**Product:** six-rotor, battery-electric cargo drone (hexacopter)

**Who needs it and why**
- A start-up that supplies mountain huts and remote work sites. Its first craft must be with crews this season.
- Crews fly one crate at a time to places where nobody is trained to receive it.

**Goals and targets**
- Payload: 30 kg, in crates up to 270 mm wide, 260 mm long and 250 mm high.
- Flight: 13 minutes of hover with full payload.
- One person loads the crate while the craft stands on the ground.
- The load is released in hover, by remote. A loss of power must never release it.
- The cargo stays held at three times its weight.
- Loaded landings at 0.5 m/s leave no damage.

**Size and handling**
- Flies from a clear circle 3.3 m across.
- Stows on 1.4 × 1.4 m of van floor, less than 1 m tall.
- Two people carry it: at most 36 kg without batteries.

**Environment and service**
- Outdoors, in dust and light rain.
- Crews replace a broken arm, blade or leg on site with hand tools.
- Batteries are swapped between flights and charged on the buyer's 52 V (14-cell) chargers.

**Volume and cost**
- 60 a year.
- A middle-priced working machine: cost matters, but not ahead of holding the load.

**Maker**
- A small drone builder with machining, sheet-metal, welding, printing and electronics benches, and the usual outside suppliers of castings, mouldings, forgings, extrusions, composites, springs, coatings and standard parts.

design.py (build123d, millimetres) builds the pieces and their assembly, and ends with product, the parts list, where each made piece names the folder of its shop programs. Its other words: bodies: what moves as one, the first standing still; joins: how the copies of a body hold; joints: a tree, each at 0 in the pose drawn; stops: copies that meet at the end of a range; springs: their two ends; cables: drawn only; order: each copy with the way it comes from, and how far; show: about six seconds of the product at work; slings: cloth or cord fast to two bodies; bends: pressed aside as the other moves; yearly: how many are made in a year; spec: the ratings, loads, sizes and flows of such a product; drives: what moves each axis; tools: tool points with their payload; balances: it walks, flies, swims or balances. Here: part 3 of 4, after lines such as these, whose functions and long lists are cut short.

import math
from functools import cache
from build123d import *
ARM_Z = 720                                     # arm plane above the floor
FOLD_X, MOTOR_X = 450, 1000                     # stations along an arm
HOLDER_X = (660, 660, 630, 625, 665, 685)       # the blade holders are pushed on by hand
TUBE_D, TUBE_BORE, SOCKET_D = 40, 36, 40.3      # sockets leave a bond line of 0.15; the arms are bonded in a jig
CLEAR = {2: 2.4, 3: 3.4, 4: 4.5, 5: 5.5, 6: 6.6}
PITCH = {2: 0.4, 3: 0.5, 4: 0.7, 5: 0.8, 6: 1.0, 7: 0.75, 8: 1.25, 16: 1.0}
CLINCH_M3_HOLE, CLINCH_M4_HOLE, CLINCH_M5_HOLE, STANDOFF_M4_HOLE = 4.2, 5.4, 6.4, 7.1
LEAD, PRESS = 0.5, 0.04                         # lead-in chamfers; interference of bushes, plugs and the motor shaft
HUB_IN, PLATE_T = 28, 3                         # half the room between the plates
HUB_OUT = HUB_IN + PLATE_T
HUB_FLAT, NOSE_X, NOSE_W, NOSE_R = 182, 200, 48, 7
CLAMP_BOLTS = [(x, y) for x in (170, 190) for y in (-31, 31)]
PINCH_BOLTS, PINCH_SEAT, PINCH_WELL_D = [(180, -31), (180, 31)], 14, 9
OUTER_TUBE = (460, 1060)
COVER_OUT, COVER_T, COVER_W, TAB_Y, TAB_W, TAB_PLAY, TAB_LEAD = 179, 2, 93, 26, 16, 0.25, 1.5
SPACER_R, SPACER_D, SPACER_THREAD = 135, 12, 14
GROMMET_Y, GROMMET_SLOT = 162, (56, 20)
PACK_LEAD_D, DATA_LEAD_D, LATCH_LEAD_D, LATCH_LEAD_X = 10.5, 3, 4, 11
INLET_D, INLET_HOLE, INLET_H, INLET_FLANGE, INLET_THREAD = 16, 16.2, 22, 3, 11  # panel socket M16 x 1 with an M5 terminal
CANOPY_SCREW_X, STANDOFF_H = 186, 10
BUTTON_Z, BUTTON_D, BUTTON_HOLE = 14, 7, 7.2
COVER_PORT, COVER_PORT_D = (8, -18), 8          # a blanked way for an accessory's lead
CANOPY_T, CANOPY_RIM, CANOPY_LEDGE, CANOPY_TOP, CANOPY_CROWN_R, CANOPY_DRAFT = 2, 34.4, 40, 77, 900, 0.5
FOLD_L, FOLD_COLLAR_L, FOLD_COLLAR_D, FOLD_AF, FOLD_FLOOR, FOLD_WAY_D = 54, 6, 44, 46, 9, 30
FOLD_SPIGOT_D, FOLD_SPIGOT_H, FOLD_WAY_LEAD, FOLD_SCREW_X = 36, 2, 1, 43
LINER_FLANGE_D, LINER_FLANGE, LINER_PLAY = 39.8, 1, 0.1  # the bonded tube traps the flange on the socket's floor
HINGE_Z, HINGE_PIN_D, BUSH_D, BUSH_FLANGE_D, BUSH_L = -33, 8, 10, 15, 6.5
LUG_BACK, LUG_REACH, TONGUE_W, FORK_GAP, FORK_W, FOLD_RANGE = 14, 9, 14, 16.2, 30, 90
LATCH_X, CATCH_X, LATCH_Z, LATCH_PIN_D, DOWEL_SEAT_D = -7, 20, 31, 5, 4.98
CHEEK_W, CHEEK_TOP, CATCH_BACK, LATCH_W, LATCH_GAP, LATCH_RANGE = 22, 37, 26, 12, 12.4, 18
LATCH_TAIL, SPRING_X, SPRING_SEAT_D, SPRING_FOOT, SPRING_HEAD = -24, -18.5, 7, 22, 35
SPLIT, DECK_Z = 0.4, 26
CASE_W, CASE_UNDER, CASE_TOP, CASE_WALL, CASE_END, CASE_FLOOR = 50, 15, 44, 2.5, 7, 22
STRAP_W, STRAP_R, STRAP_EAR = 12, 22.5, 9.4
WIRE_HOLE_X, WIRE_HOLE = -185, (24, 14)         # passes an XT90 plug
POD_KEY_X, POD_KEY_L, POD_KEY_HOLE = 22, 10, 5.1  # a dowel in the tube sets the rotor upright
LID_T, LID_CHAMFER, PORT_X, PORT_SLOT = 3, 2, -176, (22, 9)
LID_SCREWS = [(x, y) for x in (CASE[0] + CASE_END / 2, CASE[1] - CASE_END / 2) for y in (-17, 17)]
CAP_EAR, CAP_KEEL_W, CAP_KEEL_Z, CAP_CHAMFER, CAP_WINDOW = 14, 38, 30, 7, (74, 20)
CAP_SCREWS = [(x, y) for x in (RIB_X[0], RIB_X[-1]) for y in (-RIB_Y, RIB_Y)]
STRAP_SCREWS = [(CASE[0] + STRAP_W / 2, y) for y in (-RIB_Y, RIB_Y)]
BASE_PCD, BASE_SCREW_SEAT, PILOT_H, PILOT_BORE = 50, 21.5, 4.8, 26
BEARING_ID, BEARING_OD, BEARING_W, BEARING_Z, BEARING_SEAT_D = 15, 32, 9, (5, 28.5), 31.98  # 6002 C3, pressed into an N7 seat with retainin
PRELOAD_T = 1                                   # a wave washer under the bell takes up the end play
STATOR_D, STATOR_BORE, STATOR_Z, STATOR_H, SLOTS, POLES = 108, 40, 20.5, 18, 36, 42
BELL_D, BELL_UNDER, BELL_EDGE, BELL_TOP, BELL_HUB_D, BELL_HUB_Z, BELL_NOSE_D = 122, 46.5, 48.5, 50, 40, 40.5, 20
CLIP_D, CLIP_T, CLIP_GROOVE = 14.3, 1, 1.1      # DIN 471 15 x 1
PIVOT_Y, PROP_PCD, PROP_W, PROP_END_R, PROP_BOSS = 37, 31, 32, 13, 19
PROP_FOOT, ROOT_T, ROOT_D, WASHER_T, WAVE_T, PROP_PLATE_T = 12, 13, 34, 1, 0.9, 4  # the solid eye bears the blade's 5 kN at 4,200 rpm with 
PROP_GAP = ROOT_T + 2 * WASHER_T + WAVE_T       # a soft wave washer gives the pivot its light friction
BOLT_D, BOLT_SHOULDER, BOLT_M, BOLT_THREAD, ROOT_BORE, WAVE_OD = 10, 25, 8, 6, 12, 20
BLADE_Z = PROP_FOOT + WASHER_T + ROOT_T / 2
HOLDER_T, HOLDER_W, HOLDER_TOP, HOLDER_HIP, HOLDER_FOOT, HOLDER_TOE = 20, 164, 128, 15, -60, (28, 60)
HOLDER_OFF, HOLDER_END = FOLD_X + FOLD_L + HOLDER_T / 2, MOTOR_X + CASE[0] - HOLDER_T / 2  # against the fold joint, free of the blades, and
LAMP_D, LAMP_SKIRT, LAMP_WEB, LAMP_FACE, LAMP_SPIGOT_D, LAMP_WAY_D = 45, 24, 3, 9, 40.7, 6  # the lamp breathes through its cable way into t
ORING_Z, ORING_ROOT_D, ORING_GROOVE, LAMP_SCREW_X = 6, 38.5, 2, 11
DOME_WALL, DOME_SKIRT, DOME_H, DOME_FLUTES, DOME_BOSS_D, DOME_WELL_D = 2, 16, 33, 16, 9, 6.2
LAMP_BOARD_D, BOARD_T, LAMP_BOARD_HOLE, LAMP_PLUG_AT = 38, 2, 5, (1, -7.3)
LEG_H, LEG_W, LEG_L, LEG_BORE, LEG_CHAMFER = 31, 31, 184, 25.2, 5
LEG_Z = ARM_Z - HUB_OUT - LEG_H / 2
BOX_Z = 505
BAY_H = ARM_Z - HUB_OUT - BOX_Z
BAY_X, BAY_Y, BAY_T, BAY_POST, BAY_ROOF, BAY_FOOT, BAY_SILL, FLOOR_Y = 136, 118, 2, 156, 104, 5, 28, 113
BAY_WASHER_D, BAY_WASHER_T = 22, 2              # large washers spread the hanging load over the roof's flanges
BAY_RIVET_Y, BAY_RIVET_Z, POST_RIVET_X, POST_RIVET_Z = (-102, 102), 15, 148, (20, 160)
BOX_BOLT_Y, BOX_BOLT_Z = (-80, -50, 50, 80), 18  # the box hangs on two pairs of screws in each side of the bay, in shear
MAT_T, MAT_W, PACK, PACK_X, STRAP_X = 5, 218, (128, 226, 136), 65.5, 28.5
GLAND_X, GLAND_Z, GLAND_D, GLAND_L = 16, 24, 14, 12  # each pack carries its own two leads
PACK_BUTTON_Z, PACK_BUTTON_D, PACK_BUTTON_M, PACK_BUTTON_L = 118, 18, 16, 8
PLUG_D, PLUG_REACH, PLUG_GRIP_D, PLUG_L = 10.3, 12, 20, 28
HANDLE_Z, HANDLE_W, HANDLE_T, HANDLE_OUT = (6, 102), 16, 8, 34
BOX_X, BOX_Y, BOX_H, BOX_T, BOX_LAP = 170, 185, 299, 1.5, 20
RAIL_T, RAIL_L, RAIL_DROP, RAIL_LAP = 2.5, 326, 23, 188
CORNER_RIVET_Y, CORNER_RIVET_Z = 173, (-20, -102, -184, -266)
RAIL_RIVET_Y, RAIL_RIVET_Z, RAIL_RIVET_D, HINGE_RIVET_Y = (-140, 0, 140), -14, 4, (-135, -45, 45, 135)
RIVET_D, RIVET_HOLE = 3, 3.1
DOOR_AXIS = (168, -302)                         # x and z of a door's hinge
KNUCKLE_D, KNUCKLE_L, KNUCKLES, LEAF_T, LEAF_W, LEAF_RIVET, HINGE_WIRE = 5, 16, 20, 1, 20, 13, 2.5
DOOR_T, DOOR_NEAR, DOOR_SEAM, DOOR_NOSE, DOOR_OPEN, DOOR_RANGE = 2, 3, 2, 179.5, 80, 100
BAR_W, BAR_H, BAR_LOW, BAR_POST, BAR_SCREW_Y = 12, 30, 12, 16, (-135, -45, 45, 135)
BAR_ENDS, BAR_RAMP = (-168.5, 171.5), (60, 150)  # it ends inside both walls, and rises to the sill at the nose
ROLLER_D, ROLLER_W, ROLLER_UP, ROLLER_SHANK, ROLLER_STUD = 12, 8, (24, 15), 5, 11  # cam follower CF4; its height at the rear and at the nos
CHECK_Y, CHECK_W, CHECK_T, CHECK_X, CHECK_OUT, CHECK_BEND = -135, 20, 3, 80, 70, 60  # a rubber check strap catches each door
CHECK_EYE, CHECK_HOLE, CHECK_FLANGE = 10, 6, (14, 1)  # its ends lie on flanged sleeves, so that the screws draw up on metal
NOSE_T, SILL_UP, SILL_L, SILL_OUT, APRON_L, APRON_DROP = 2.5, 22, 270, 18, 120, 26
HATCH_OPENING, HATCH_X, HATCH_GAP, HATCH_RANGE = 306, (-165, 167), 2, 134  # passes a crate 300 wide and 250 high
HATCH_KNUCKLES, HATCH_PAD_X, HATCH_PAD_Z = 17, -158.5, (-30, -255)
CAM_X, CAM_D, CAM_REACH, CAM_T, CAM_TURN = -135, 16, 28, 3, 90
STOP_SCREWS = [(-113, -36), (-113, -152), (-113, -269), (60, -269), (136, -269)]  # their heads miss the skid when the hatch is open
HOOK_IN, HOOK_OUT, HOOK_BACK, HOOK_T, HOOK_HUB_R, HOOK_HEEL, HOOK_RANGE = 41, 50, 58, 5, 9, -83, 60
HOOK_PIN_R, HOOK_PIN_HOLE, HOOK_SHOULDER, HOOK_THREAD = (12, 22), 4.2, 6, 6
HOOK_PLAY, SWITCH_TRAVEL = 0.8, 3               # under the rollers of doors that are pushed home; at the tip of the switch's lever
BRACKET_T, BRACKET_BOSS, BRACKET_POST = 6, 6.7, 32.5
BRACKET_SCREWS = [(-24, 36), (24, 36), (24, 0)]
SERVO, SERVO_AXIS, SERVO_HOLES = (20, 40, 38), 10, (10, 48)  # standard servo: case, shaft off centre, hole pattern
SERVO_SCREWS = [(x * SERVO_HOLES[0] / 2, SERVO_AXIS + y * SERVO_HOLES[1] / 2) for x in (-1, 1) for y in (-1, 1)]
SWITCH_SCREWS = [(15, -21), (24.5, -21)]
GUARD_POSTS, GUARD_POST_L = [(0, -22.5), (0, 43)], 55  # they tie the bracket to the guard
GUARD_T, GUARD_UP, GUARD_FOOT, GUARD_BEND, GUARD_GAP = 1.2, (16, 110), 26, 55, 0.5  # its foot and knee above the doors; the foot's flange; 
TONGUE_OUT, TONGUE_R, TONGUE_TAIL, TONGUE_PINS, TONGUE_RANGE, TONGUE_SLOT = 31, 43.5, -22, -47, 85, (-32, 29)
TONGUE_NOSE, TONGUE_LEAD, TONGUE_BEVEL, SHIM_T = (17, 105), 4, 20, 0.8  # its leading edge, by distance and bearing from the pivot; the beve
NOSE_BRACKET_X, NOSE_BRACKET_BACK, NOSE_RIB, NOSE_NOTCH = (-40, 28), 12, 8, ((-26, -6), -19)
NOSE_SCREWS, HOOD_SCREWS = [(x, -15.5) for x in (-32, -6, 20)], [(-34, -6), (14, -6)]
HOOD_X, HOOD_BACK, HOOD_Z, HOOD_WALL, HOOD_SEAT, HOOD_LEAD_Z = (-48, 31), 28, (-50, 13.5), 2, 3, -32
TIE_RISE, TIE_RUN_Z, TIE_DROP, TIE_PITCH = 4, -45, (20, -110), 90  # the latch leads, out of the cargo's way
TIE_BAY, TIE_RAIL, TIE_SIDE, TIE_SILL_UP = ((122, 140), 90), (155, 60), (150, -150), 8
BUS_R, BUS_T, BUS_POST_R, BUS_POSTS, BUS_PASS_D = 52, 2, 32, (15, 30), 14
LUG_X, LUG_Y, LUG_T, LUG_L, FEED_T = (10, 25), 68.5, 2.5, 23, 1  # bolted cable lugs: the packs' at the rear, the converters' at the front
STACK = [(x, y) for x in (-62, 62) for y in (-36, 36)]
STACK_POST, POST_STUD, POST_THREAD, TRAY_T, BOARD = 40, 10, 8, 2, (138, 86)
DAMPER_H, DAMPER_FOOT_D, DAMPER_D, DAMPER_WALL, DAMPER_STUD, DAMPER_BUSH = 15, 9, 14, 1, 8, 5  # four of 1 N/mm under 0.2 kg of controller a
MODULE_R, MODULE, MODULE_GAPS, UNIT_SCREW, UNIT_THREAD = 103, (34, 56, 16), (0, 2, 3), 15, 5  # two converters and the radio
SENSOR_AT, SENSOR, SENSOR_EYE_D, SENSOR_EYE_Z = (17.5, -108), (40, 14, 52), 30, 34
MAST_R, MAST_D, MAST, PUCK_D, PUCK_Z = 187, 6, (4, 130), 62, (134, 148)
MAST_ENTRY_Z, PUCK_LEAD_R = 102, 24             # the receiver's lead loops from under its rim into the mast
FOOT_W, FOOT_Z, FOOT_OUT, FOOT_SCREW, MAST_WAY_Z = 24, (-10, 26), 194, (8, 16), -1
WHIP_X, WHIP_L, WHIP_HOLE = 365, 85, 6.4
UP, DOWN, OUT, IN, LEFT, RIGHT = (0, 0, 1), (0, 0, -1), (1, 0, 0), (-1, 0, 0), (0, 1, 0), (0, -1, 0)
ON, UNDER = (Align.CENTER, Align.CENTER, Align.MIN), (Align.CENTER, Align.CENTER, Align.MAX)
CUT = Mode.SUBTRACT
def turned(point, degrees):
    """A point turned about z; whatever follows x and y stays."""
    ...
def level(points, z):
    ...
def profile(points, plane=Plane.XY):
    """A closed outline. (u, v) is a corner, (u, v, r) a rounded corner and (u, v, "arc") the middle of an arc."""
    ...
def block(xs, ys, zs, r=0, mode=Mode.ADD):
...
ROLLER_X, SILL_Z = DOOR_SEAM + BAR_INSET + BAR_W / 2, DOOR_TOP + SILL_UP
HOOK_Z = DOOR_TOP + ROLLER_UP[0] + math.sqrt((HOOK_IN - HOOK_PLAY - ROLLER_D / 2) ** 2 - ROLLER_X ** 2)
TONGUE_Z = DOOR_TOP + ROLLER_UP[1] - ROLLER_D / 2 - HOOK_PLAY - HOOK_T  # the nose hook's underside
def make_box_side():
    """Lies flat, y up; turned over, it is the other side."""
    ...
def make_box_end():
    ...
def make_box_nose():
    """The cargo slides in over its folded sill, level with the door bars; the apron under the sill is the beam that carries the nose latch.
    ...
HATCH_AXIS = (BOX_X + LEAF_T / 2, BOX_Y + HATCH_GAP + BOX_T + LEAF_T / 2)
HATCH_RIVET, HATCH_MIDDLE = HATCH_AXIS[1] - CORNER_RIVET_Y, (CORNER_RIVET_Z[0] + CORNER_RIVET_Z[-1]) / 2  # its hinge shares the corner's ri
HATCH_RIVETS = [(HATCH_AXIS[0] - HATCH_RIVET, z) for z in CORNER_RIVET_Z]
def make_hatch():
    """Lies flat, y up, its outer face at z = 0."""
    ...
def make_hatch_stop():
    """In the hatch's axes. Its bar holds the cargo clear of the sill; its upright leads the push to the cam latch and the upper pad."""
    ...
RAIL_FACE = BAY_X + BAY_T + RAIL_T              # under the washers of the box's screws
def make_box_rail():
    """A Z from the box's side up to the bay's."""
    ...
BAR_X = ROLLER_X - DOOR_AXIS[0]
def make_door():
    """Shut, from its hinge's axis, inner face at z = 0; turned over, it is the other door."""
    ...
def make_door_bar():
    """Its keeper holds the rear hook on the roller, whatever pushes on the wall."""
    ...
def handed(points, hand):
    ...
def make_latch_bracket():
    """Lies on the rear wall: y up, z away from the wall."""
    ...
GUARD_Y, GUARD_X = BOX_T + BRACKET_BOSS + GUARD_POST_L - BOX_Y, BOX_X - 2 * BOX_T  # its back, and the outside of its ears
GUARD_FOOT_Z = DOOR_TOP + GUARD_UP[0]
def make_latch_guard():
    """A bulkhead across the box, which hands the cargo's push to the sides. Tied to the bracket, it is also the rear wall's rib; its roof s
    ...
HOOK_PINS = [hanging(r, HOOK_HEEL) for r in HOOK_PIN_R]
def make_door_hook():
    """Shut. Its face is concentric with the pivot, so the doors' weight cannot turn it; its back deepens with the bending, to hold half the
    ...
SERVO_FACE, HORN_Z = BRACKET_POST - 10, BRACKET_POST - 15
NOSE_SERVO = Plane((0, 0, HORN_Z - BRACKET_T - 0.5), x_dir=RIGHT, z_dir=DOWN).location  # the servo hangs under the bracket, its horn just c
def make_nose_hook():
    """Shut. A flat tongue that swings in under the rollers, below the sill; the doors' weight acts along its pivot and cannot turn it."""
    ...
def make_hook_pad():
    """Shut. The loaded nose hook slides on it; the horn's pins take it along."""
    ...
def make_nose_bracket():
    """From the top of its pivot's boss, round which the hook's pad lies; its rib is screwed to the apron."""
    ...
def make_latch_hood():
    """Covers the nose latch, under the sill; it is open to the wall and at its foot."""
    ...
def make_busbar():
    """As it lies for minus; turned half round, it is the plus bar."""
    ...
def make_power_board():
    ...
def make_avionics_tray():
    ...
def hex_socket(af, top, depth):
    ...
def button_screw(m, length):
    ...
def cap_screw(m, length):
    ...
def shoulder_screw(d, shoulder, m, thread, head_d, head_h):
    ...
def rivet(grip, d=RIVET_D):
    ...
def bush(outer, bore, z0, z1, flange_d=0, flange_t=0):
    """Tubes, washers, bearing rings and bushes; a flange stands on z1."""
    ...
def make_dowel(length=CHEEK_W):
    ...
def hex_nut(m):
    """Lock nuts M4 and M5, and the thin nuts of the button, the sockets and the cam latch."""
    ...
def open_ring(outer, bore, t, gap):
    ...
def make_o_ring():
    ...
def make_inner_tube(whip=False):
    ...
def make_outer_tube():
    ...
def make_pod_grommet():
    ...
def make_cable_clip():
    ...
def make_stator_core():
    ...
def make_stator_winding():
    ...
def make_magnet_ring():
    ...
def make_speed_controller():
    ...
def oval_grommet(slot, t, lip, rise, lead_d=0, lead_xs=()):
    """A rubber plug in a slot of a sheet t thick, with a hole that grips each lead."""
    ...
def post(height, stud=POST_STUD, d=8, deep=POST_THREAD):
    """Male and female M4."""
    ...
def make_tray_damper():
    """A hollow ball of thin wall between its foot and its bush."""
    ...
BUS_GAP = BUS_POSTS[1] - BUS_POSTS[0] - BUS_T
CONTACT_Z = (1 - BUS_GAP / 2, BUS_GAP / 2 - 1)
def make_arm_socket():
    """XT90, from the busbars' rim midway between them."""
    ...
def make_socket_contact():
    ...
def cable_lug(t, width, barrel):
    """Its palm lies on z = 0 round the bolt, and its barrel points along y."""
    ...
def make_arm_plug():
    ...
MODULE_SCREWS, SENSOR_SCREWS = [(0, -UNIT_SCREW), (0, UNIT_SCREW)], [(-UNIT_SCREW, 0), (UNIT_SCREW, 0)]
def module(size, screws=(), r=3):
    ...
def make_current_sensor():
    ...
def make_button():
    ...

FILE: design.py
def make_cover_plug():
    r = COVER_PORT_D / 2
    with BuildPart() as plug:
        spun([(0, -COVER_T - 1.5), (r + 0.5, -COVER_T - 1.5), (r + 0.8, -COVER_T), (r, -COVER_T), (r, 0), (r + 2, 0), (r + 1.5, 1.2), (0, 1.5)])
    return plug.part


def make_mast():
    with BuildPart() as mast:
        ring(MAST_D, MAST_D - 1.5, *MAST)
        with BuildSketch(Plane.XZ):
            with Locations((0, MAST_ENTRY_Z)):
                SlotOverall(12, 2.6, rotation=90)
        extrude(amount=-MAST_D, mode=CUT)
    return mast.part


def make_gnss():
    r, (low, high) = PUCK_D / 2, PUCK_Z
    with BuildPart() as puck:
        spun([(MAST_D / 2 + 0.05, low - 16), (5, low - 16), (7, low), (r - 3, low + 2), (r, low + 6), (r - 2, high - 2, 4), (0, high), (0, MAST[1]), (MAST_D / 2 + 0.05, MAST[1])])
    return puck.part


def make_whip():
    with BuildPart() as whip:
        spun([(0, 5), (WHIP_HOLE / 2 - 0.03, 5), (WHIP_HOLE / 2 - 0.03, 0), (6, 0), (6, -3), (4, -5), (4, -9), (2.5, -13), (2.2, 8 - WHIP_L), (3.2, 6 - WHIP_L), (3.2, -WHIP_L, 2), (0, -WHIP_L)])
    return whip.part


PACK_BUTTON_AT = (GLAND_X, -PACK[1] / 2, PACK_BUTTON_Z)


def make_pack():
    """Its handle, its button and the glands of its leads are at the rear."""
    rear, (low, high) = -PACK[1] / 2, HANDLE_Z
    bail = lambda sunk: profile([(rear, low + sunk), (rear, high - sunk), (rear - HANDLE_OUT + sunk, high - sunk, 14 - sunk), (rear - HANDLE_OUT + sunk, low + sunk, 14 - sunk)], Plane.YZ)
    with BuildPart() as pack:
        Box(*PACK, align=ON)
        fillet(pack.edges().filter_by(Axis.Y), 6)
        extrude(bail(0), HANDLE_W / 2, both=True)
        extrude(bail(HANDLE_T), HANDLE_W / 2, both=True, mode=CUT)
        with Locations(*[at((x, rear, GLAND_Z), LEFT) for x in (-GLAND_X, GLAND_X)]):
            Cone(GLAND_D / 2, PACK_LEAD_D / 2 + 0.5, GLAND_L, align=ON)
        holes(PACK_BUTTON_M, PACK_BUTTON_L + 2, [PACK_BUTTON_AT], LEFT)
    return pack.part


def make_pack_button():
    r, shank = PACK_BUTTON_D / 2, PACK_BUTTON_M / 2
    with BuildPart() as button:
        spun([(0, -PACK_BUTTON_L), (shank, -PACK_BUTTON_L), (shank, 0), (r, 0), (r, 3), (r - 2, 5), (0, 6)])
    return button.part


def make_pack_plug():
    r, grip = (PLUG_D + PRESS) / 2, PLUG_GRIP_D / 2
    with BuildPart() as plug:
        spun([(0, -PLUG_REACH), (r, -PLUG_REACH), (r, 0), (grip, 0), (grip, 0.65 * PLUG_L), (0.7 * grip, PLUG_L), (0, PLUG_L)])
    return plug.part


INLET_MOUTH = -PLATE_T - INLET_FLANGE


def make_pack_socket():
    """From the hub's floor; its terminal is on top."""
    r, rim = INLET_D / 2, PLUG_GRIP_D / 2 + 0.5
    with BuildPart() as socket:
        spun([(0, INLET_MOUTH), (rim, INLET_MOUTH), (rim, -PLATE_T), (r, -PLATE_T), (r, 8), (r - 1, 9), (r - 1, INLET_H), (0, INLET_H)])
        holes(PLUG_D, PLUG_REACH + 1, [(0, 0, INLET_MOUTH)], UP, lead=LEAD)
        holes(5, INLET_THREAD, [(0, 0, INLET_H)])
    return socket.part


def make_pack_strap():
    y, top = FLOOR_Y, BAY_T + MAT_T + PACK[2]
    with BuildPart() as strap:
        extrude(profile([(-y - 1.5, -1.5, 1.5), (y + 1.5, -1.5, 1.5), (y + 1.5, top + 1.5, 1.5), (-y - 1.5, top + 1.5, 1.5)], Plane.YZ), 12.5, both=True)
        block(span(25), (-y, y), (0, top), mode=CUT)
        block(span(31), (-y - 7, -y - 1), (50, 80), 2)
    return strap.part

def hinge_leaf(fixed, count=KNUCKLES, rivets=HINGE_RIVET_Y, rivet_out=LEAF_RIVET):
    """A leaf of the piano hinge along y: the fixed one rises and carries the pin, the other lies toward -x."""
    length, r = KNUCKLE_L * count, KNUCKLE_D / 2
    knuckles = [KNUCKLE_L * (k + 0.5) - length / 2 for k in range(int(fixed), count, 2)]
    with BuildPart() as leaf:
        with Locations(Rot(0, 0 if fixed else -90, 0)):
            with Locations((0, 0, r + 0.3)):
                Box(LEAF_T, length, LEAF_W - r - 0.3, align=ON)
            with Locations(*[(0, y, 0) for y in knuckles]):
                Cylinder(r, KNUCKLE_L - 0.3, rotation=(90, 0, 0))
                Box(LEAF_T, KNUCKLE_L - 0.3, r + 1, align=ON)
            with Locations(*[(0, y, rivet_out) for y in rivets]):
                Cylinder(RIVET_HOLE / 2, LEAF_T, rotation=(0, 90, 0), mode=CUT)
        Cylinder(HINGE_WIRE / 2 + (0 if fixed else 0.05), length, rotation=(90, 0, 0), mode=Mode.ADD if fixed else CUT)
    return leaf.part


def make_check_strap():
    """From the guard's foot to the open door, in the box's axes. It is taut when the door is 100 degrees open, and lies in a loop when it is shut."""
    on_door = lambda out, up: tuple(a + b for a, b in zip(DOOR_AXIS, turned((-out, up - LEAF_T / 2), DOOR_OPEN)))
    heading = Vector(on_door(0, 0)) - Vector(on_door(1, 0))

    def side(up):
        z, end = GUARD_FOOT_Z - up, on_door(CHECK_OUT + CHECK_EYE, up)
        return [(CHECK_X - CHECK_EYE, z), (end[0] + heading.X * (z - end[1]) / heading.Y, z, CHECK_BEND - up), end]
    with BuildPart() as strap:
        extrude(profile(side(0) + side(CHECK_T)[::-1], Plane.XZ), CHECK_W / 2, both=True)
        holes(CHECK_HOLE, CHECK_T, [(CHECK_X, 0, GUARD_FOOT_Z)])
        x, z = on_door(CHECK_OUT, 0)
        holes(CHECK_HOLE, CHECK_T, [(x, 0, z)], (-heading.Y, 0, heading.X))
    return strap.part


CAM_BACK = BOX_T + HATCH_GAP + NOSE_T             # from the hatch's outer face to the back of the post


def make_cam_housing():
    with BuildPart() as housing:
        spun([(4, 0.2 - CAM_BACK), (CAM_D / 2, 0.2 - CAM_BACK), (CAM_D / 2, 0), (11, 0), (10, 4), (4, 4)])
    return housing.part


def make_cam_knob():
    with BuildPart() as knob:
        spun([(0, -CAM_BACK - CAM_T), (3.97, -CAM_BACK - CAM_T), (3.97, 4.1), (8, 4.1), (8, 8), (0, 8)])
        block(span(34), span(5), (7, 20), 2)
    return knob.part


def make_cam_tongue():
    with BuildPart() as tongue:
        block((-8, CAM_REACH), span(16), (-CAM_BACK - CAM_T, -CAM_BACK), 6)
        holes(7.94, CAM_T, [(0, 0, -CAM_BACK)])
    return tongue.part


def make_hatch_pad():
    with BuildPart() as pad:
        Cone(3.35, 4, HATCH_GAP + 0.2, align=UNDER)
    return pad.part


def make_roller():
    with BuildPart() as roller:
        spun([(0, -ROLLER_STUD), (2, -ROLLER_STUD), (2, 0), (4, 0), (4, 0.5), (ROLLER_D / 2, 0.5), (ROLLER_D / 2, ROLLER_W + 0.5), (0, ROLLER_W + 0.5)])
        hex_socket(2.5, ROLLER_W + 0.5, 2)
    return roller.part


def make_servo():
    with BuildPart() as servo:
        block(span(SERVO[0]), span(SERVO[1], SERVO_AXIS), (SERVO_FACE, SERVO_FACE + SERVO[2]), 1.5)
        block(span(18), span(55, SERVO_AXIS), (BRACKET_POST, BRACKET_POST + 2.5), 1)
        holes(CLEAR[3], 2.5, level(SERVO_SCREWS, BRACKET_POST), UP)
        holes(6, 8, [(0, 0, SERVO_FACE)], UP)
    return servo.part


def make_servo_horn():
    pin = HOOK_PINS[-1]
    with BuildPart() as horn:  # 25-tooth output with its arm and two drive pins
        with BuildSketch(Plane.XY.offset(HORN_Z)):
            SlotCenterPoint((pin[0] / 2, pin[1] / 2), pin, 10)
        extrude(amount=3)
        with Locations((0, 0, HORN_Z)):
            Cylinder(2.97, SERVO_FACE + 7.9 - HORN_Z, align=ON)
        with Locations(*level(HOOK_PINS, HORN_Z)):
            Cylinder(2.05, HORN_Z - BRACKET_BOSS - 0.5, align=UNDER)
    return horn.part


SWITCH_X = (SWITCH_SCREWS[0][0] + SWITCH_SCREWS[1][0]) / 2


def make_door_switch():
    y = SWITCH_SCREWS[0][1]
    with BuildPart() as switch:
        block(span(20, SWITCH_X), (y - 4, y + 6), (BRACKET_T, BRACKET_T + 6.4))
        holes(CLEAR[2], 6.4, level(SWITCH_SCREWS, BRACKET_T), UP)
    return switch.part


def make_switch_lever():
    """Free; the shut door's roller lifts its tip."""
    (x, y), tip = SWITCH_SCREWS[1], DOOR_TOP + ROLLER_UP[0] + ROLLER_D / 2 - HOOK_Z - SWITCH_TRAVEL
    strip = [(x + 4, y - 4), (x + 1, y - 4), (ROLLER_X - 3, tip + 0.4), (ROLLER_X - 3, tip), (x + 1, y - 4.4), (x + 4, y - 4.4)]
    with BuildPart() as lever:
        extrude(profile(strip, Plane.XY.offset(BRACKET_T + 1)), 4, dir=UP)
    return lever.part


# ================================================================ places
HUB, BOX = Pos(0, 0, ARM_Z), Pos(0, 0, BOX_Z)
ALONG = Rot(0, 90, 0)                           # turns a piece's z outward along its arm
UPRIGHT = Plane((0, 0, 0), x_dir=LEFT, z_dir=OUT).location  # stands a flat piece up, facing outward
ROOTS = [HUB * Rot(0, 0, a) for a in ARM_ANGLES]
FOLDS = [p * Pos(FOLD_X, 0, 0) for p in ROOTS]
PODS = [p * Pos(MOTOR_X, 0, 0) for p in ROOTS]
MOTORS = [p * Pos(0, 0, DECK_Z) for p in PODS]
PROPS = [p * Pos(0, 0, BELL_TOP) for p in MOTORS]
BLADES = [p * Pos(x, y, BLADE_Z) * Rot(0, 0, 180) for p in PROPS for x, y in PIVOTS]
HOLDERS, HOLDER_TRAVEL = [p * Pos(x, 0, 0) for p, x in zip(ROOTS, HOLDER_X)], [x - HOLDER_OFF for x in HOLDER_X]
LAMPS = [p * Pos(OUTER_TUBE[1], 0, 0) * ALONG for p in ROOTS]
COVERS = [HUB * Rot(0, 0, a) * Pos(COVER_OUT - COVER_T, 0, 0) * UPRIGHT for a in GAP_ANGLES]
MAST_COVER, REAR_COVER, MAST_AT = COVERS[0], COVERS[4], HUB * Rot(0, 0, GAP_ANGLES[0]) * Pos(MAST_R, 0, 0)
SIDE_COVERS = [cover for cover in COVERS if cover not in (MAST_COVER, REAR_COVER)]
SIDES = [Rot(0, 0, a) for a in (0, 180)]
BOX_SIDES = [BOX * s for s in SIDES]
HINGES = [p * Pos(DOOR_AXIS[0], 0, DOOR_AXIS[1]) for p in BOX_SIDES]
LEAVES = [p * Rot(0, -DOOR_OPEN, 0) for p in HINGES]
DOORS = [p * Pos(0, 0, -LEAF_T / 2) for p in LEAVES]
BARS = [door * Pos(BAR_X, 0, 0) * side for door, side in zip(DOORS, SIDES)]
HANDS = (1, -1)                                 # side by side, which way a side's own y runs
NOSE_LATCH, REAR_LATCH = BOX * Pos(0, BOX_Y + TONGUE_OUT, TONGUE_Z), BOX * Plane((0, BOX_T - BOX_Y, HOOK_Z), x_dir=IN, z_dir=LEFT).location
SERVOS, LATCH_TRAVEL = [NOSE_LATCH * NOSE_SERVO, REAR_LATCH], (TONGUE_RANGE, HOOK_RANGE)
HORNS = [SERVOS[0] * Rot(0, 0, 90 - HOOK_HEEL - TONGUE_PINS + TONGUE_RANGE), REAR_LATCH * Rot(0, 0, -HOOK_RANGE)]
CHECK_ENDS = [p * at((CHECK_X, hand * CHECK_Y, GUARD_FOOT_Z - CHECK_T), UP) for p, hand in zip(BOX_SIDES, HANDS)]  # on the strap's face: under the guard, and on the door
CHECK_ENDS += [door * Pos(-CHECK_OUT, hand * CHECK_Y, CHECK_T) for door, hand in zip(DOORS, HANDS)]
FACING_IN = Plane((0, 0, 0), x_dir=OUT, z_dir=RIGHT).location  # stands a flat piece up at the nose
HATCH = BOX * Pos(0, HATCH_AXIS[1] - LEAF_T / 2, 0) * FACING_IN
HATCH_HINGE = BOX * Pos(*HATCH_AXIS, HATCH_MIDDLE) * FACING_IN
CAM = HATCH * Pos(CAM_X, HATCH_MIDDLE, 0) * Rot(0, 180, 0)
FLOOR_OF_HUB = HUB * Pos(0, 0, -HUB_IN)
BUS_PLUGS = [FLOOR_OF_HUB * Rot(0, 0, a) * Pos(BUS_R, 0, BUS_POSTS[0] + BUS_T + BUS_GAP / 2) for a in ARM_ANGLES]
BUSBARS = [FLOOR_OF_HUB * Pos(0, 0, z) * side for z, side in zip(BUS_POSTS, SIDES)]  # minus and plus
PACK_LUGS, FEED_LUGS = ([FLOOR_OF_HUB * Pos(pole * x, y * LUG_Y, z + BUS_T) * Rot(0, 0, 90 - 90 * y) for pole, z in zip((-1, 1), BUS_POSTS) for x in LUG_X] for y in (-1, 1))
SOCKETS = [FLOOR_OF_HUB * Pos(x, y, 0) for x, y in PACK_INLETS]
SOCKET_LUGS = [socket * Pos(0, 0, INLET_H) * Rot(0, 0, turn) for socket, turn in zip(SOCKETS, (0, -12, 0, 12))]
MODULES = [FLOOR_OF_HUB * Rot(0, 0, GAP_ANGLES[k]) * Pos(MODULE_R, 0, 0) for k in MODULE_GAPS]
TRAY_Z = STACK_POST + BOARD_T + DAMPER_H
PACKS = [BOX * Pos(x, 0, BAY_T + MAT_T) for x in (PACK_X, -PACK_X)]
POSTS = MINUS_POSTS + PLUS_POSTS + STACK
CLIPS = [REAR_LATCH * Pos(TIE_DROP[0], TIE_DROP[1] - HOOK_Z, 0), REAR_LATCH * Pos(-TIE_PITCH, TIE_RUN_Z - HOOK_Z, 0) * Rot(0, 0, 90),
         BOX * Plane((TIE_PITCH, BOX_Y, DOOR_TOP + TIE_SILL_UP), x_dir=UP, z_dir=LEFT).location, BOX * Pos(BOX_X, *TIE_SIDE) * UPRIGHT,
         *[BOX * Pos(TIE_RAIL[0], y * TIE_RAIL[1], 0) for y in (1, -1)],
         *[BOX * Pos(x, BAY_Y + BOX_T, TIE_BAY[1]) * Rot(0, 0, 90) * UPRIGHT for x in TIE_BAY[0]]]


def each(places, piece, *offsets):
    """A copy at every place, and there at every offset."""
    return [place * offset * piece for place in places for offset in offsets or [Pos()]]


def heads(points, z, way=DOWN):
    return [at(p, way) for p in level(points, z)]


def flipped(hand, z):
    """Turns a flat piece over about y in its middle plane at z, for the other hand."""
    return Pos(0, 0, z) * Rot(0, 90 - 90 * hand, 0) * Pos(0, 0, -z)


if __name__ == "__main__":
    hook_z, hands = BRACKET_BOSS + (HOOK_SHOULDER - HOOK_T) / 2, list(zip(BOX_SIDES, HANDS))
    hatch_hinge = HATCH_KNUCKLES, [z - HATCH_MIDDLE for z in CORNER_RIVET_Z], HATCH_RIVET
    guard_screws = [REAR_LATCH * p for p in heads(GUARD_POSTS, BRACKET_BOSS + GUARD_POST_L + GUARD_T)] + [BOX * at((x * BOX_X, y, z), (-x, 0, 0)) for x in HANDS for y, z in GUARD_SCREWS]
    whip_arms, plain_arms = [ROOTS[k] for k in (0, 3)], [ROOTS[k] for k in (1, 2, 4, 5)]
    bearings = [Pos(0, 0, z) for z in BEARING_Z]
    plate_z = PROP_FOOT + PROP_GAP
    cw, ccw = ([p for k, p in enumerate(BLADES) if k // 2 % 2 == hand] for hand in (0, 1))
    assembly = Compound(children=[
        HUB * Pos(0, 0, -HUB_OUT) * make_lower_plate(),  # Lower hub plate-1
        HUB * Pos(0, 0, HUB_IN) * make_upper_plate(),  # Upper hub plate-1
        *each(ROOTS, make_lower_clamp(), Pos(NOSE_X, 0, 0) * Rot(180, 0, 0)),  # Lower root clamp
        *each(ROOTS, make_upper_clamp(), Pos(NOSE_X, 0, 0)),  # Upper root clamp
        *each(ROOTS, cap_screw(5, 30), *heads(PINCH_BOLTS, PINCH_SEAT)),  # Clamp bolt, thread lock
        *each(ROOTS, button_screw(5, 12), *heads(CLAMP_BOLTS, -HUB_OUT, UP)),  # Lower plate screw, thread lock
        *each([HUB], button_screw(5, 12), *heads(KEY_SCREWS, -HUB_OUT, UP)),  # Key screw, thread lock
        *each(ROOTS, button_screw(5, 12), *heads(CLAMP_BOLTS, HUB_OUT)),  # Upper plate screw, thread lock
        *each([HUB], make_hub_spacer(), *heads(SPACERS, 0)),  # Hub spacer
        *each([HUB], button_screw(6, 12), *heads(SPACERS, HUB_OUT)),  # Spacer screw, thread lock
        *each(SIDE_COVERS, make_side_cover()),  # Side cover
        *each(SIDE_COVERS, make_cover_plug(), Pos(*COVER_PORT, COVER_T)),  # Cover plug
        REAR_COVER * make_rear_cover(),  # Rear cover-1
        REAR_COVER * Pos(0, BUTTON_Z, COVER_T) * make_button(),  # Arming button-1
        REAR_COVER * at((0, BUTTON_Z, 0), UP) * hex_nut(BUTTON_D),  # Button nut-1
        MAST_COVER * make_mast_cover(),  # Mast cover-1
        MAST_COVER * Pos(0, 0, COVER_T) * make_mast_foot(),  # Mast foot-1
        *each([MAST_COVER], bush(CLINCH_M3_HOLE, 3, -0.9, 0, 6.3, 1.5), *heads(FOOT_SCREWS, 0, UP)),  # Foot nut
        *each([MAST_COVER], button_screw(3, 20), *heads(FOOT_SCREWS, COVER_T + FOOT_OUT - COVER_OUT)),  # Foot screw, thread lock
        MAST_COVER * Pos(0, MAST_WAY_Z, 0) * Rot(180, 0, 0) * bush(MAST_D, 3.4, -COVER_T - 4, 0, 9, 1.5),  # Mast grommet-1
        MAST_AT * make_mast(),  # Mast-1
        MAST_AT * make_gnss(),  # GNSS antenna-1
        *each([HUB], bush(STANDOFF_M4_HOLE, 4, 0, STANDOFF_H), *heads(CANOPY_SCREWS, HUB_IN)),  # Canopy standoff
        HUB * Pos(0, 0, HUB_OUT) * make_canopy_gasket(),  # Canopy gasket-1
        HUB * make_canopy(),  # Canopy-1
        *each([HUB], bush(9, 4.3, 0, 0.8), *heads(CANOPY_SCREWS, CANOPY_LEDGE)),  # Canopy washer
        *each([HUB], button_screw(4, 8), *heads(CANOPY_SCREWS, CANOPY_LEDGE + 0.8)),  # Canopy screw, nylon patch
        HUB * Pos(0, GROMMET_Y, -HUB_OUT) * oval_grommet(GROMMET_SLOT, PLATE_T, 2, 1.5, LATCH_LEAD_D, [LATCH_LEAD_X]),  # Latch lead grommet-1
        *each(SOCKETS[:2], make_pack_socket()),  # Minus socket
        *each(SOCKETS[2:], make_pack_socket()),  # Plus socket
        *each(SOCKETS, hex_nut(INLET_D), Rot(0, 0, 30)),  # Socket nut
        *each([FLOOR_OF_HUB], post(BUS_POSTS[0]), *heads(MINUS_POSTS, 0)),  # Short insulator
        *each([FLOOR_OF_HUB], post(BUS_POSTS[1]), *heads(PLUS_POSTS, 0)),  # Tall insulator
        *each(BUSBARS, make_busbar()),  # Busbar
        *each(PACK_LUGS + SOCKET_LUGS, cable_lug(LUG_T, 13, 9)),  # Pack lug
        *each(FEED_LUGS[:2], cable_lug(FEED_T, 10, 4.5)),  # Feed lug
        *each(FEED_LUGS[2:], cable_lug(FEED_T, 10, 7)),  # Fused lug
        *each([p * Pos(0, 0, t) for lugs, t in ((PACK_LUGS, LUG_T), (FEED_LUGS, FEED_T), (SOCKET_LUGS, LUG_T)) for p in lugs], button_screw(5, 12)),  # Lug bolt
        *each(PACK_LUGS + FEED_LUGS, hex_nut(5), at((0, 0, -BUS_T), UP)),  # Lug nut
        *each([FLOOR_OF_HUB], button_screw(4, 8), *heads(MINUS_POSTS, BUS_POSTS[0] + BUS_T), *heads(PLUS_POSTS, BUS_POSTS[1] + BUS_T)),  # Busbar screw, nylon patch
        *each(BUS_PLUGS, make_arm_socket()),  # Arm socket
        *each(BUS_PLUGS, make_socket_contact(), *[Pos(0, 0, z) for z in CONTACT_Z]),  # Socket contact
        *each(BUS_PLUGS, make_arm_plug()),  # Arm plug
        *each([FLOOR_OF_HUB], post(STACK_POST), *heads(STACK, 0)),  # Board post
        *each([HUB], hex_nut(4), *heads(POSTS, -HUB_OUT, UP)),  # Post nut
        FLOOR_OF_HUB * Pos(0, 0, STACK_POST) * make_power_board(),  # Power board-1
        *each([FLOOR_OF_HUB], make_tray_damper(), *heads(STACK, STACK_POST + BOARD_T)),  # Tray damper
        FLOOR_OF_HUB * Pos(0, 0, TRAY_Z) * make_avionics_tray(),  # Avionics tray-1
        *each([FLOOR_OF_HUB], button_screw(4, 6), *heads(STACK, TRAY_Z + TRAY_T)),  # Tray screw, nylon patch
        FLOOR_OF_HUB * Pos(0, 0, TRAY_Z + TRAY_T) * module((72, 48, 20)),  # Flight controller-1
        *each(MODULES[:2], module(MODULE, MODULE_SCREWS)),  # Power module
        MODULES[2] * module(MODULE, MODULE_SCREWS),  # Radio-1
        FLOOR_OF_HUB * Pos(*SENSOR_AT, 0) * make_current_sensor(),  # Current sensor-1
        *each([HUB], button_screw(3, 8), *heads(UNIT_SCREWS, -HUB_OUT, UP)),  # Unit screw, nylon patch
        *each(ROOTS, make_root_sleeve(), Pos(NOSE_X, 0, 0) * ALONG),  # Root sleeve
        *each(plain_arms, make_inner_tube(), ALONG),  # Inner tube
        *each(whip_arms, make_inner_tube(whip=True), ALONG),  # Antenna tube
        *each(whip_arms, make_whip(), Pos(WHIP_X, 0, -TUBE_D / 2)),  # Whip antenna
        *each(FOLDS, make_inner_fold()),  # Inner fold half
        *each(FOLDS, make_outer_fold()),  # Outer fold half
        *each(FOLDS, make_fold_liner(), at((-FOLD_FLOOR - LINER_FLANGE, 0, 0), IN)),  # Fold liner
        *each(FOLDS, make_spigot_liner(), at((FOLD_FLOOR + LINER_FLANGE, 0, 0), OUT)),  # Spigot liner
        *each(FOLDS, button_screw(3, 5), *[at((x, y * FOLD_FLAT, 0), (0, -y, 0)) for x in (-FOLD_SCREW_X, FOLD_SCREW_X) for y in (1, -1)]),  # Tube screw, thread lock
        *each(FOLDS, bush(BUSH_D + PRESS, HINGE_PIN_D + 0.03, -BUSH_L, 0, BUSH_FLANGE_D, 1), *[at((0, y * TONGUE_W / 2, HINGE_Z), (0, -y, 0)) for y in (1, -1)]),  # Fold bush
        *each(FOLDS, make_fold_pin(), at((0, FORK_W / 2, HINGE_Z), RIGHT)),  # Fold pin
        *each(FOLDS, open_ring(12, 6, 0.7, 5.3), Plane((0, FORK_W / 2 + PIN_GROOVE - 0.02, HINGE_Z), x_dir=UP, z_dir=RIGHT).location),  # Pin clip
        *each(FOLDS, make_fold_latch(), Pos(LATCH_X, 0, LATCH_Z)),  # Fold latch
        *each(FOLDS, make_dowel(), at((LATCH_X, -CHEEK_W / 2, LATCH_Z), RIGHT)),  # Latch pin
        *each(FOLDS, make_dowel(), at((CATCH_X, -CHEEK_W / 2, LATCH_Z), RIGHT)),  # Catch pin
        *each(FOLDS, make_latch_spring(), Pos(SPRING_X, 0, SPRING_FOOT)),  # Latch spring
        *each(ROOTS, make_outer_tube(), ALONG),  # Outer tube
        *each(PODS, make_motor_mount()),  # Motor mount
        *each(PODS, make_dowel(POD_KEY_L), Pos(POD_KEY_X, 0, DECK_Z - POD_KEY_L)),  # Pod dowel
        *each(PODS, make_mount_cap()),  # Mount cap
        *each(PODS, cap_screw(4, 25), *heads(CAP_SCREWS, -CAP_EAR, UP)),  # Cap screw, thread lock
        *each(PODS, make_case_strap(), Pos(STRAP_SCREWS[0][0], 0, 0)),  # Case strap
        *each(PODS, cap_screw(4, 20), *heads(STRAP_SCREWS, -STRAP_EAR, UP)),  # Strap screw, thread lock
        *each(PODS, make_speed_controller(), Pos(0, 0, CASE_FLOOR)),  # Speed controller
        *each(PODS, make_pod_grommet(), Pos(WIRE_HOLE_X, 0, CASE_FLOOR)),  # Pod grommet
        *each(PODS, make_case_lid(), Pos(0, 0, CASE_TOP)),  # Case lid
        *each(PODS, button_screw(3, 8), *heads(LID_SCREWS, CASE_TOP + LID_T)),  # Lid screw, thread lock
        *each(PODS, oval_grommet(PORT_SLOT, LID_T, 3, 2.5), Pos(PORT_X, 0, CASE_TOP)),  # Port plug
        *each(MOTORS, make_motor_base()),  # Motor base
        *each(PODS, cap_screw(4, 14), *heads(BASE_SCREWS, BASE_SCREW_SEAT, UP)),  # Motor screw, thread lock
        *each(MOTORS, bush(BEARING_OD, 21, 0, BEARING_W), *bearings),  # Bearing outer ring
        *each(MOTORS, bush(20.4, BEARING_ID, 0, BEARING_W), *bearings),  # Bearing inner ring
        *each(MOTORS, make_bearing_spacer(), Pos(0, 0, BEARING_Z[0] + BEARING_W)),  # Bearing spacer
        *each(MOTORS, bush(BELL_NOSE_D, BEARING_ID + 0.3, 0, PRELOAD_T), Pos(0, 0, BEARING_TOP)),  # Preload washer
        *each(MOTORS, make_stator_core(), Pos(0, 0, STATOR_Z)),  # Motor stator
        *each(MOTORS, make_stator_winding(), Pos(0, 0, STATOR_Z)),  # Stator winding
        *each(MOTORS, make_motor_shaft()),  # Motor shaft
        *each(MOTORS, open_ring(19, CLIP_D, CLIP_T, 2), Pos(0, 0, BEARING_Z[0] - CLIP_T)),  # Shaft snap ring
        *each(MOTORS, make_motor_bell()),  # Motor bell
        *each(MOTORS, make_flux_ring()),  # Flux ring
        *each(MOTORS, make_magnet_ring(), Pos(0, 0, STATOR_Z)),  # Rotor magnets
        *each(PROPS, make_propeller_hub()),  # Propeller hub
        *each(PROPS, make_propeller_plate(), Pos(0, 0, plate_z)),  # Propeller plate
        *each(PROPS, button_screw(4, 40), *heads(PROP_SCREWS, plate_z + PROP_PLATE_T)),  # Hub screw, thread lock
        *each(PROPS, shoulder_screw(BOLT_D, BOLT_SHOULDER, BOLT_M, BOLT_THREAD, 16, 4), *heads(PIVOTS, plate_z + PROP_PLATE_T)),  # Pivot bolt, thread lock
        *each(cw, make_blade_cw()),  # Propeller blade CW
        *each(ccw, make_blade_ccw()),  # Propeller blade CCW
        *each(BLADES, bush(ROOT_BORE + PRESS, BOLT_D + 0.02, *span(ROOT_T - 0.2))),  # Root bush
        *each(BLADES, bush(2 * PROP_END_R, BOLT_D + 0.2, 0, WASHER_T), Pos(0, 0, -ROOT_T / 2 - WASHER_T), Pos(0, 0, ROOT_T / 2)),  # Root washer
        *each(BLADES, bush(WAVE_OD, BOLT_D + 0.4, 0, WAVE_T), Pos(0, 0, ROOT_T / 2 + WASHER_T)),  # Wave washer
        *each(HOLDERS, make_blade_holder(), Pos(-HOLDER_T / 2, 0, 0) * UPRIGHT),  # Foam holder
        *each(LAMPS, make_lamp_holder()),  # Lamp holder
        *each(LAMPS, make_o_ring(), Pos(0, 0, ORING_Z)),  # Lamp seal
        *each(LAMPS, make_lamp_board(), Pos(0, 0, LAMP_FACE)),  # Lamp board

        *each(LAMPS, make_lamp_dome()),  # Lamp dome
        *each(LAMPS, bush(5.6, 3.1, 0, 0.5), *heads(LAMP_SCREWS, BOARD_TOP + DOME_WALL)),  # Dome washer
        *each(LAMPS, cap_screw(3, 10), *heads(LAMP_SCREWS, BOARD_TOP + DOME_WALL + 0.5)),  # Dome screw, nylon patch
        *each([Pos(0, y, LEG_Z) for y in (-SPACER_R, SPACER_R)], make_leg_socket()),  # Leg socket
        *each([Pos()], button_screw(6, 45), *heads([(0, -SPACER_R), (0, SPACER_R)], LEG_Z - LEG_H / 2, UP)),  # Socket bolt, thread lock
        *each(SIDES, make_skid()),  # Skid
        *each(SIDES, make_skid_brace()),  # Skid brace
        *each([Pos()], button_screw(5, 45), *heads(LEG_BOLTS, LEG_Z - LEG_H / 2, UP)),  # Leg bolt
        *each([FLOOR_OF_HUB], hex_nut(5), *heads(LEG_BOLTS, 0)),  # Leg nut
        *each(BOX_SIDES, make_bay_side()),  # Bay side
        *each([BOX], bush(BAY_WASHER_D, CLEAR[6], 0, BAY_WASHER_T), *heads(BAY_BOLTS, BAY_H - BAY_T, UP)),  # Bay washer
        *each([BOX], button_screw(6, 16), *heads(BAY_BOLTS, BAY_H - BAY_T - BAY_WASHER_T, UP)),  # Bay bolt, thread lock
        *each(BOX_SIDES, bush(CLINCH_M5_HOLE, 5, -0.9, 0, 8.7, 2), *[at((BAY_X - BAY_T, y, BOX_BOLT_Z), OUT) for y in BOX_BOLT_Y]),  # Rail nut
        BOX * make_bay_floor(),  # Bay floor-1
        *each(BOX_SIDES, rivet(2 * BAY_T), *[at((BAY_X + BAY_T, y, BAY_RIVET_Z), IN) for y in BAY_RIVET_Y]),  # Bay rivet
        BOX * Pos(0, BAY_Y + BOX_T, 0) * Rot(90, 0, 0) * make_bay_front(),  # Bay front-1
        *each([BOX], rivet(BAY_T + BOX_T), *[at((x, BAY_Y + BOX_T, z), RIGHT) for x, z in FRONT_RIVETS]),  # Front rivet
        BOX * Pos(0, 0, BAY_T) * make_bay_mat(),  # Bay mat-1
        *each(PACKS, make_pack()),  # Battery pack
        *each(PACKS, make_pack_button(), at(PACK_BUTTON_AT, LEFT)),  # Pack button
        *each(SOCKETS[2:], make_pack_plug(), at((0, 0, INLET_MOUTH), UP)),  # Plus plug
        *each(SOCKETS[:2], make_pack_plug(), at((0, 0, INLET_MOUTH), UP)),  # Minus plug
        *each([BOX], make_pack_strap(), Pos(STRAP_X, 0, 0), Pos(-STRAP_X, 0, 0)),  # Battery strap
        *each([p * Pos(BOX_X - BOX_T, 0, 0) * UPRIGHT * flipped(hand, BOX_T / 2) for p, hand in hands], make_box_side()),  # Box side
        BOX_SIDES[1] * make_box_end(),  # Box end-1
        BOX * make_box_nose(),  # Box nose-1
        HATCH * make_hatch(),  # Hatch-1
        HATCH * make_hatch_stop(),  # Hatch stop-1
        *each([HATCH], button_screw(4, 8), *heads(STOP_SCREWS, 0, UP)),  # Stop screw, thread lock
        HATCH_HINGE * hinge_leaf(True, *hatch_hinge),  # Hatch fixed leaf-1
        HATCH_HINGE * hinge_leaf(False, *hatch_hinge),  # Hatch hinge leaf-1
        *each([HATCH], rivet(BOX_T + LEAF_T), *heads(HATCH_RIVETS, -LEAF_T, UP)),  # Hatch rivet
        *each([HATCH], make_hatch_pad(), *heads([(HATCH_PAD_X, z) for z in HATCH_PAD_Z], BOX_T, UP)),  # Hatch pad
        CAM * make_cam_housing(),  # Cam latch housing-1
        CAM * at((0, 0, -BOX_T), UP) * hex_nut(CAM_D),  # Cam latch nut-1
        CAM * make_cam_knob(),  # Cam latch knob-1
        CAM * make_cam_tongue(),  # Cam latch tongue-1
        *each(BOX_SIDES, make_box_rail()),  # Box rail
        *each(BOX_SIDES, bush(10, 5.3, 0, WASHER_T), *[at((RAIL_FACE, y, BOX_BOLT_Z), IN) for y in BOX_BOLT_Y]),  # Box washer
        *each(BOX_SIDES, button_screw(5, 10), *[at((RAIL_FACE + WASHER_T, y, BOX_BOLT_Z), IN) for y in BOX_BOLT_Y]),  # Box bolt, thread lock
        *each([BOX], rivet(2 * BOX_T), *[at((x * BOX_X, -CORNER_RIVET_Y, z), (-x, 0, 0)) for x in (1, -1) for z in CORNER_RIVET_Z]),  # Corner rivet
        *each([BOX], rivet(BOX_T + NOSE_T), *[at((-BOX_X, CORNER_RIVET_Y, z), OUT) for z in CORNER_RIVET_Z]),  # Nose rivet
        *each([BOX], rivet(LEAF_T + BOX_T + NOSE_T), *[at((BOX_X + LEAF_T, CORNER_RIVET_Y, z), IN) for z in CORNER_RIVET_Z]),  # Post rivet
        *each(BOX_SIDES, rivet(BOX_T + RAIL_T, RAIL_RIVET_D), *[at((BOX_X, y, z), IN) for y, z in RAIL_RIVETS]),  # Rail rivet
        *each(BOX_SIDES, rivet(BOX_T + LEAF_T), *[at((BOX_X, y, z), IN) for y, z in HINGE_RIVETS]),  # Hinge rivet
        *each(HINGES, hinge_leaf(True)),  # Fixed hinge leaf
        *each(LEAVES, hinge_leaf(False)),  # Door hinge leaf
        *each([door * Rot(0, 0, 90 - 90 * hand) * flipped(hand, -DOOR_T / 2) for door, hand in zip(DOORS, HANDS)], make_door()),  # Door
        *each(DOORS, rivet(DOOR_T + LEAF_T), *heads([(-LEAF_RIVET, y) for y in HINGE_RIVET_Y], -DOOR_T, UP)),  # Door rivet
        *each(BARS, make_door_bar()),  # Door bar
        *each(DOORS, button_screw(4, 10), *heads([(BAR_X, y) for y in BAR_SCREW_Y], -DOOR_T, UP)),  # Bar screw, thread lock
        *each(BARS, make_roller(), at((0, BAR_ENDS[1], ROLLER_UP[1]), RIGHT), at((0, BAR_ENDS[0], ROLLER_UP[0]), LEFT)),  # Door roller
        *each([BOX * Pos(0, CHECK_Y, 0) * side for side in SIDES], make_check_strap()),  # Check strap
        *each(CHECK_ENDS, bush(CHECK_HOLE, 4.2, -CHECK_T, 0, *CHECK_FLANGE)),  # Check sleeve
        *each([p * Pos(0, 0, CHECK_FLANGE[1]) for p in CHECK_ENDS[:2]] + [p * at((0, 0, -CHECK_T - DOOR_T), UP) for p in CHECK_ENDS[2:]], button_screw(4, 12)),  # Check screw
        *each([p * at((0, 0, -CHECK_T - GUARD_T), UP) for p in CHECK_ENDS[:2]] + [p * Pos(0, 0, CHECK_FLANGE[1]) for p in CHECK_ENDS[2:]], hex_nut(4)),  # Check nut
        NOSE_LATCH * make_nose_bracket(),  # Nose bracket-1
        REAR_LATCH * make_latch_bracket(),  # Latch bracket-1
        *each([NOSE_LATCH], button_screw(4, 10), *[at((x, -TONGUE_OUT - NOSE_T, z), LEFT) for x, z in NOSE_SCREWS]),  # Nose bracket screw, thread lock
        *each([REAR_LATCH], button_screw(4, 6), *heads(BRACKET_SCREWS, -BOX_T, UP)),  # Bracket screw, thread lock
        NOSE_LATCH * Rot(0, 0, -TONGUE_RANGE) * make_hook_pad(),  # Hook pad-1
        NOSE_LATCH * Rot(0, 0, -TONGUE_RANGE) * make_nose_hook(),  # Nose hook-1
        NOSE_LATCH * Pos(0, 0, HOOK_T) * bush(12, 6.1, 0, SHIM_T),  # Hook washer-1
        HORNS[1] * Pos(0, 0, hook_z) * make_door_hook(),  # Door hook-1
        *each([NOSE_LATCH, REAR_LATCH * Pos(0, 0, BRACKET_BOSS)], shoulder_screw(6, HOOK_SHOULDER, 5, HOOK_THREAD, 10, 4.5), Pos(0, 0, HOOK_SHOULDER)),  # Hook pivot, thread lock
        *each(SERVOS, make_servo()),  # Latch servo
        *each(HORNS, make_servo_horn()),  # Servo horn
        *each(SERVOS, button_screw(3, 8), *heads(SERVO_SCREWS, BRACKET_POST + 2.5)),  # Servo screw, thread lock
        *each([REAR_LATCH], make_door_switch(), Pos(-2 * SWITCH_X, 0, 0), Pos()),  # Door switch
        *each([REAR_LATCH * flipped(-hand, BRACKET_T + 3) for hand in HANDS], make_switch_lever()),  # Switch lever
        *each([REAR_LATCH], cap_screw(2, 12), *heads(handed(SWITCH_SCREWS, -1) + SWITCH_SCREWS, BRACKET_T + 6.4)),  # Switch screw, thread lock
        NOSE_LATCH * make_latch_hood(),  # Latch hood-1
        *each([NOSE_LATCH], button_screw(3, 8), *[at((x, NOSE_BRACKET_BACK + HOOD_SEAT, z), RIGHT) for x, z in HOOD_SCREWS]),  # Hood screw, thread lock
        *each([REAR_LATCH], post(GUARD_POST_L, stud=BRACKET_T), *heads(GUARD_POSTS, BRACKET_BOSS)),  # Guard post
        BOX * make_latch_guard(),  # Latch guard-1
        *each([BOX], bush(CLINCH_M4_HOLE, 4, -0.9, 0, 7.9, 2), *[at((x * (GUARD_X - GUARD_T), y, z), (x, 0, 0)) for x in HANDS for y, z in GUARD_SCREWS]),  # Guard nut
        *each(guard_screws, button_screw(4, 8)),  # Guard screw, thread lock
        *each(CLIPS, make_cable_clip()),  # Cable clip
    ])


# ================================================================ product
def spot(place, point=(0, 0, 0)):
    return [round(v, 3) for v in (place * Pos(*point)).position]


def way(place, direction):
    return [round(v, 6) for v in (place * Pos(*direction)).position - place.position]


def of(name, k=0, count=1):
    """The copies of a piece that belong to arm or side k."""
    return [f"{name}-{k * count + i + 1}" for i in range(count)]


def one(name, k=0):
    return f"{name}-{k + 1}"


def inner_tube(k):
    return one("Inner tube", k - 1 - k // 3) if k % 3 else one("Antenna tube", k // 3)


def blades(k):
    """Letter and copy of arm k's two blades."""
    return list(zip("ab", of("Propeller blade" + (" CCW" if k % 2 else " CW"), k // 2, 2)))


def put(copies, place=None, direction=UP, travel=60):
    return {"put": [copies] if isinstance(copies, str) else copies, "from": way(place or Pos(), direction), "travel": travel}


def first(copy):
    return {"put": [copy]}


def group(name, *steps):
    return {"group": name, "steps": list(steps)}


def lead(d, finish, *stations):
    """A cable through (body, place, point, direction) stations."""
    return {"d": d, "finish": finish + " rubber", "through": [[body, spot(place, p), way(place, tuple(Vector(t).normalized()))] for body, place, p, t in stations]}


def female(m, a, b):
    return {"male": False, "d": m, "pitch": PITCH[m], "from": list(a), "to": list(b)}


def male(m, a, b):
    return {**female(m, a, b), "male": True}


def pillar(name, material, finish, grams, height, stud=POST_STUD, deep=POST_THREAD):
    return {"bought": name, "material": material, "finish": finish, "grams": grams, "threads": [male(4, (0, 0, 0), (0, 0, -stud)), female(4, (0, 0, height), (0, 0, height - deep))]}


def unit(name, material, finish, grams, **more):
    return {"bought": name, "material": material, "finish": finish, "grams": grams, **more}


BLACK, POWDER, SATIN, STEEL = "black anodised", "#17181b paint", "#1f2127 paint", "stainless steel"
AL, HARD_AL, SHEET_AL = "aluminium 6061-T6", "aluminium 7075-T6", "aluminium 5052-H32"
MADE = {
    "Lower hub plate": (HARD_AL, BLACK), "Upper hub plate": (HARD_AL, BLACK), "Lower root clamp": (AL, BLACK), "Upper root clamp": (AL, BLACK), "Root sleeve": (AL, BLACK),
    "Hub spacer": (AL, "aluminium"), "Side cover": (SHEET_AL, BLACK), "Rear cover": (SHEET_AL, BLACK), "Mast cover": (SHEET_AL, BLACK), "Mast foot": (AL, BLACK),
    "Canopy": ("ASA", "#17181b plastic"), "Canopy gasket": ("foam", "black rubber"), "Busbar": ("copper", "tin"), "Power board": ("FR4", "green plastic"),
    "Avionics tray": ("stainless steel 304", STEEL), "Inner fold half": (HARD_AL, BLACK), "Outer fold half": (HARD_AL, BLACK), "Fold pin": ("stainless steel 420", STEEL),
    "Fold latch": (HARD_AL, BLACK), "Latch spring": ("stainless steel 304", STEEL), "Motor mount": (AL, BLACK), "Mount cap": (AL, BLACK), "Case strap": (AL, BLACK),
    "Case lid": (AL, BLACK), "Motor base": (AL, BLACK), "Bearing spacer": (AL, "aluminium"), "Motor shaft": ("stainless steel 420", STEEL), "Motor bell": (AL, BLACK),
    "Flux ring": ("mild steel S235", SATIN), "Propeller hub": (HARD_AL, BLACK), "Propeller plate": (HARD_AL, BLACK),
    "Foam holder": ("foam", "#262930 rubber"), "Lamp holder": (AL, BLACK), "Lamp board": ("FR4", "white plastic"),
    "Lamp dome": ("PC", "clear"), "Leg socket": (AL, BLACK), "Skid": (AL, POWDER), "Skid brace": (AL, POWDER), "Bay side": (SHEET_AL, BLACK), "Bay floor": (SHEET_AL, BLACK),
    "Bay front": (SHEET_AL, BLACK), "Bay mat": ("foam", "black rubber"), "Box side": (SHEET_AL, BLACK), "Box end": (SHEET_AL, BLACK), "Box rail": (SHEET_AL, BLACK),
    "Door": (SHEET_AL, BLACK), "Door bar": (AL, BLACK), "Latch bracket": (AL, BLACK), "Door hook": ("stainless steel 304", STEEL), "Latch guard": (SHEET_AL, BLACK),
    "Fold liner": ("acetal (POM)", "black plastic"), "Spigot liner": ("acetal (POM)", "black plastic"), "Nose hook": ("stainless steel 304", STEEL),
    "Box nose": (SHEET_AL, BLACK), "Hatch": (SHEET_AL, BLACK), "Hatch stop": (AL, BLACK), "Nose bracket": (AL, BLACK), "Latch hood": ("PA12", "black plastic"), "Hook pad": ("PTFE", "white plastic")}
